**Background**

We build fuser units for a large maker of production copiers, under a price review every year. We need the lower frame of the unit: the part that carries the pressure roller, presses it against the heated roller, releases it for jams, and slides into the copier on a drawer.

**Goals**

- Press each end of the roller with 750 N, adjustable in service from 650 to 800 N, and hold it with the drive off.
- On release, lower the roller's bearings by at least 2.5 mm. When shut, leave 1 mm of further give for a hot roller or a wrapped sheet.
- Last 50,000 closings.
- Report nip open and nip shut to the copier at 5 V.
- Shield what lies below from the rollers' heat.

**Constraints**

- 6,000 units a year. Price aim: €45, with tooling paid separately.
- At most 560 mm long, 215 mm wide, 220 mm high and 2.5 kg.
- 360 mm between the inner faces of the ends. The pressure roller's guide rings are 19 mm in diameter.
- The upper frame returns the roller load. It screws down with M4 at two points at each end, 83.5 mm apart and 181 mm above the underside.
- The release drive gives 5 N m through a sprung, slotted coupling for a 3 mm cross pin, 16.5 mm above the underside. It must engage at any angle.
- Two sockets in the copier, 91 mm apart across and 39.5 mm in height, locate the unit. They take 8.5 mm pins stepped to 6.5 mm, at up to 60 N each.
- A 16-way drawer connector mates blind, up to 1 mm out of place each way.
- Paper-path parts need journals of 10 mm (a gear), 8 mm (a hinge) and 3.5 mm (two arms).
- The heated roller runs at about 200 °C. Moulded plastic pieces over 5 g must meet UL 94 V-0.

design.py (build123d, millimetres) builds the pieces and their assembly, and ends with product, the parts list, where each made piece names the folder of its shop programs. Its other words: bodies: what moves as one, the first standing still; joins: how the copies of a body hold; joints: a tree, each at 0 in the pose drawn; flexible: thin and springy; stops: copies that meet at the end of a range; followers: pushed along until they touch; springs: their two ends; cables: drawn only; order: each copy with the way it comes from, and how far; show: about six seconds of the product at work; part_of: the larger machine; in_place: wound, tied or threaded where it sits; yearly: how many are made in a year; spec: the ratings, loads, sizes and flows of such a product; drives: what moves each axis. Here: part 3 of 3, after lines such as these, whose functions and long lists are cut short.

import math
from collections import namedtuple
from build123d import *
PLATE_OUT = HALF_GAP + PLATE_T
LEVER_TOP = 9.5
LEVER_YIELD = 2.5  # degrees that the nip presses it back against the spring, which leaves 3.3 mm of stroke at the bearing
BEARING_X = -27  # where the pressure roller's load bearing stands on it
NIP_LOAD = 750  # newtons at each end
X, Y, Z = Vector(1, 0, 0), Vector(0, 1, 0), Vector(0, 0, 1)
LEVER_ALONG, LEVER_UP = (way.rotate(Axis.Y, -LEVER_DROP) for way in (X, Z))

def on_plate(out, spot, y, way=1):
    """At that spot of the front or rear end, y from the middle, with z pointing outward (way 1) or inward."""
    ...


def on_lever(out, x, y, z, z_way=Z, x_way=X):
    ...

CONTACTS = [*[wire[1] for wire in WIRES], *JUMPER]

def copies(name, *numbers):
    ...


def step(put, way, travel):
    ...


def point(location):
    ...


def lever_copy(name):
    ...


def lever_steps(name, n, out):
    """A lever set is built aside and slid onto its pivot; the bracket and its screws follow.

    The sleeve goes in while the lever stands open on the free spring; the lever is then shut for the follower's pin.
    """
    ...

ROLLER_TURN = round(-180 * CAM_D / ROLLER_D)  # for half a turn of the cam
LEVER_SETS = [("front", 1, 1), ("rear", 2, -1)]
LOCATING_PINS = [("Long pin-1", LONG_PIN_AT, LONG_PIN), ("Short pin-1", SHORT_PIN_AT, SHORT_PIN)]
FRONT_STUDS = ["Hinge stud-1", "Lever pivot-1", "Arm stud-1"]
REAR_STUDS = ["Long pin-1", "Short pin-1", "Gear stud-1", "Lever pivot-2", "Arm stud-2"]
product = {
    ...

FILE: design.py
    "order": [
        {"put": ["Channel-1"]},
        step(copies("Clinch nut", 1, 2), Z, 10),
        {"group": "front end", "steps": [
            {"put": ["Front plate-1"]}, step(FRONT_STUDS[:2], Y, 10), step(FRONT_STUDS[2], -Y, 10),
            step("Bushing-1", Z, 15), step("Window guard-1", X, 5), step("Wire clip-1", -Y, 10), step("Front strap-1", Y, 10), step("Screw-1", Y, 10),
        ]},
        step("@front end", Y, 35),
        step("Button screw-1", Y, 10),
        step("Stay-1", -Y, 10),
        step("Long screw-1", -Y, 10),
        {"group": "rear end", "steps": [{"put": ["Rear plate-1"]}, step(REAR_STUDS[:4], -Y, 10), step(REAR_STUDS[4], Y, 10)]},
        step("@rear end", -Y, 35),
        step("Button screw-2", -Y, 10),
        step("Screw-2", Y, 10),
        step("Cam shaft-1", -Y, 450),
        step("Bush-1", Y, 50), step("Bush-2", -Y, 50),
        step("Cam-1", Y, 45), step("Cam-2", -Y, 45),
        step(copies("Hub pin", 1, 2), -LEVER_ALONG, 15),
        *[entry for lever_set in LEVER_SETS for entry in lever_steps(*lever_set)],
        step("Flag-1", Y, 15),
        step("Hub pin-3", -LEVER_ALONG, 15),
        step("Drive pin-1", LEVER_UP, 15),
        step("Connector bracket-1", -Y, 40),
        step(copies("Screw", 3, 4), -Y, 10),
        step(copies("Notch guard", 1, 2), Z, 12),
        step(["Connector-1", *copies("Contact", *range(1, len(CONTACTS) + 1))], -Y, 15),
        step("Sleeve-1", X, 8),
        {"put": copies("Mount tie", 1, 2, 3, 4, 5, 6), "in_place": "tied"},
        step(["Sensor plug-1", "Plug-3"], -Y, 10),
        step(copies("Plug", 1, 2), -X, 10),
        {"put": ["Lead tie-1"], "in_place": "tied"},
        {"group": "lined cover", "steps": [{"put": ["Cover-1"]}, step("Liner-1", Z, 60), step("Home sensor-1", Z, 50), step("Sensor screw-1", Z, 15)]},
        step("@lined cover", -Z, 60),
        step(copies("Long screw", 2, 3), -Z, 15),
        step("Sensor plug-2", Z, 50),
    ],
    "show": [
        {"move": {"cam shaft": 180, "front roller": ROLLER_TURN, "rear roller": ROLLER_TURN}, "seconds": 2},
        {"move": {"front lever": -LEVER_YIELD, "rear lever": -LEVER_YIELD}, "seconds": 1},
        {"move": {"front lever": 0, "rear lever": 0}, "seconds": 1},
        {"move": {"cam shaft": 360, "front roller": 2 * ROLLER_TURN, "rear roller": 2 * ROLLER_TURN}, "seconds": 2},
    ],
    "spec": {
        "grams": 1750,
        "volts": 5,
        "loads": [
            *[{"on": lever_copy(name), "newtons": NIP_LOAD, "way": [0, 0, -1], "at": point(on_lever(out, BEARING_X, 0, LEVER_TOP))} for name, n, out in LEVER_SETS],
            *[{"on": pin, "newtons": 60, "way": [0, 0, 1], "at": point(on_plate(-1, at, PLATE_OUT + size[0]))} for pin, at, size in LOCATING_PINS],
            {"joint": "cam shaft", "newton_metres": 5},
        ],
    },
}
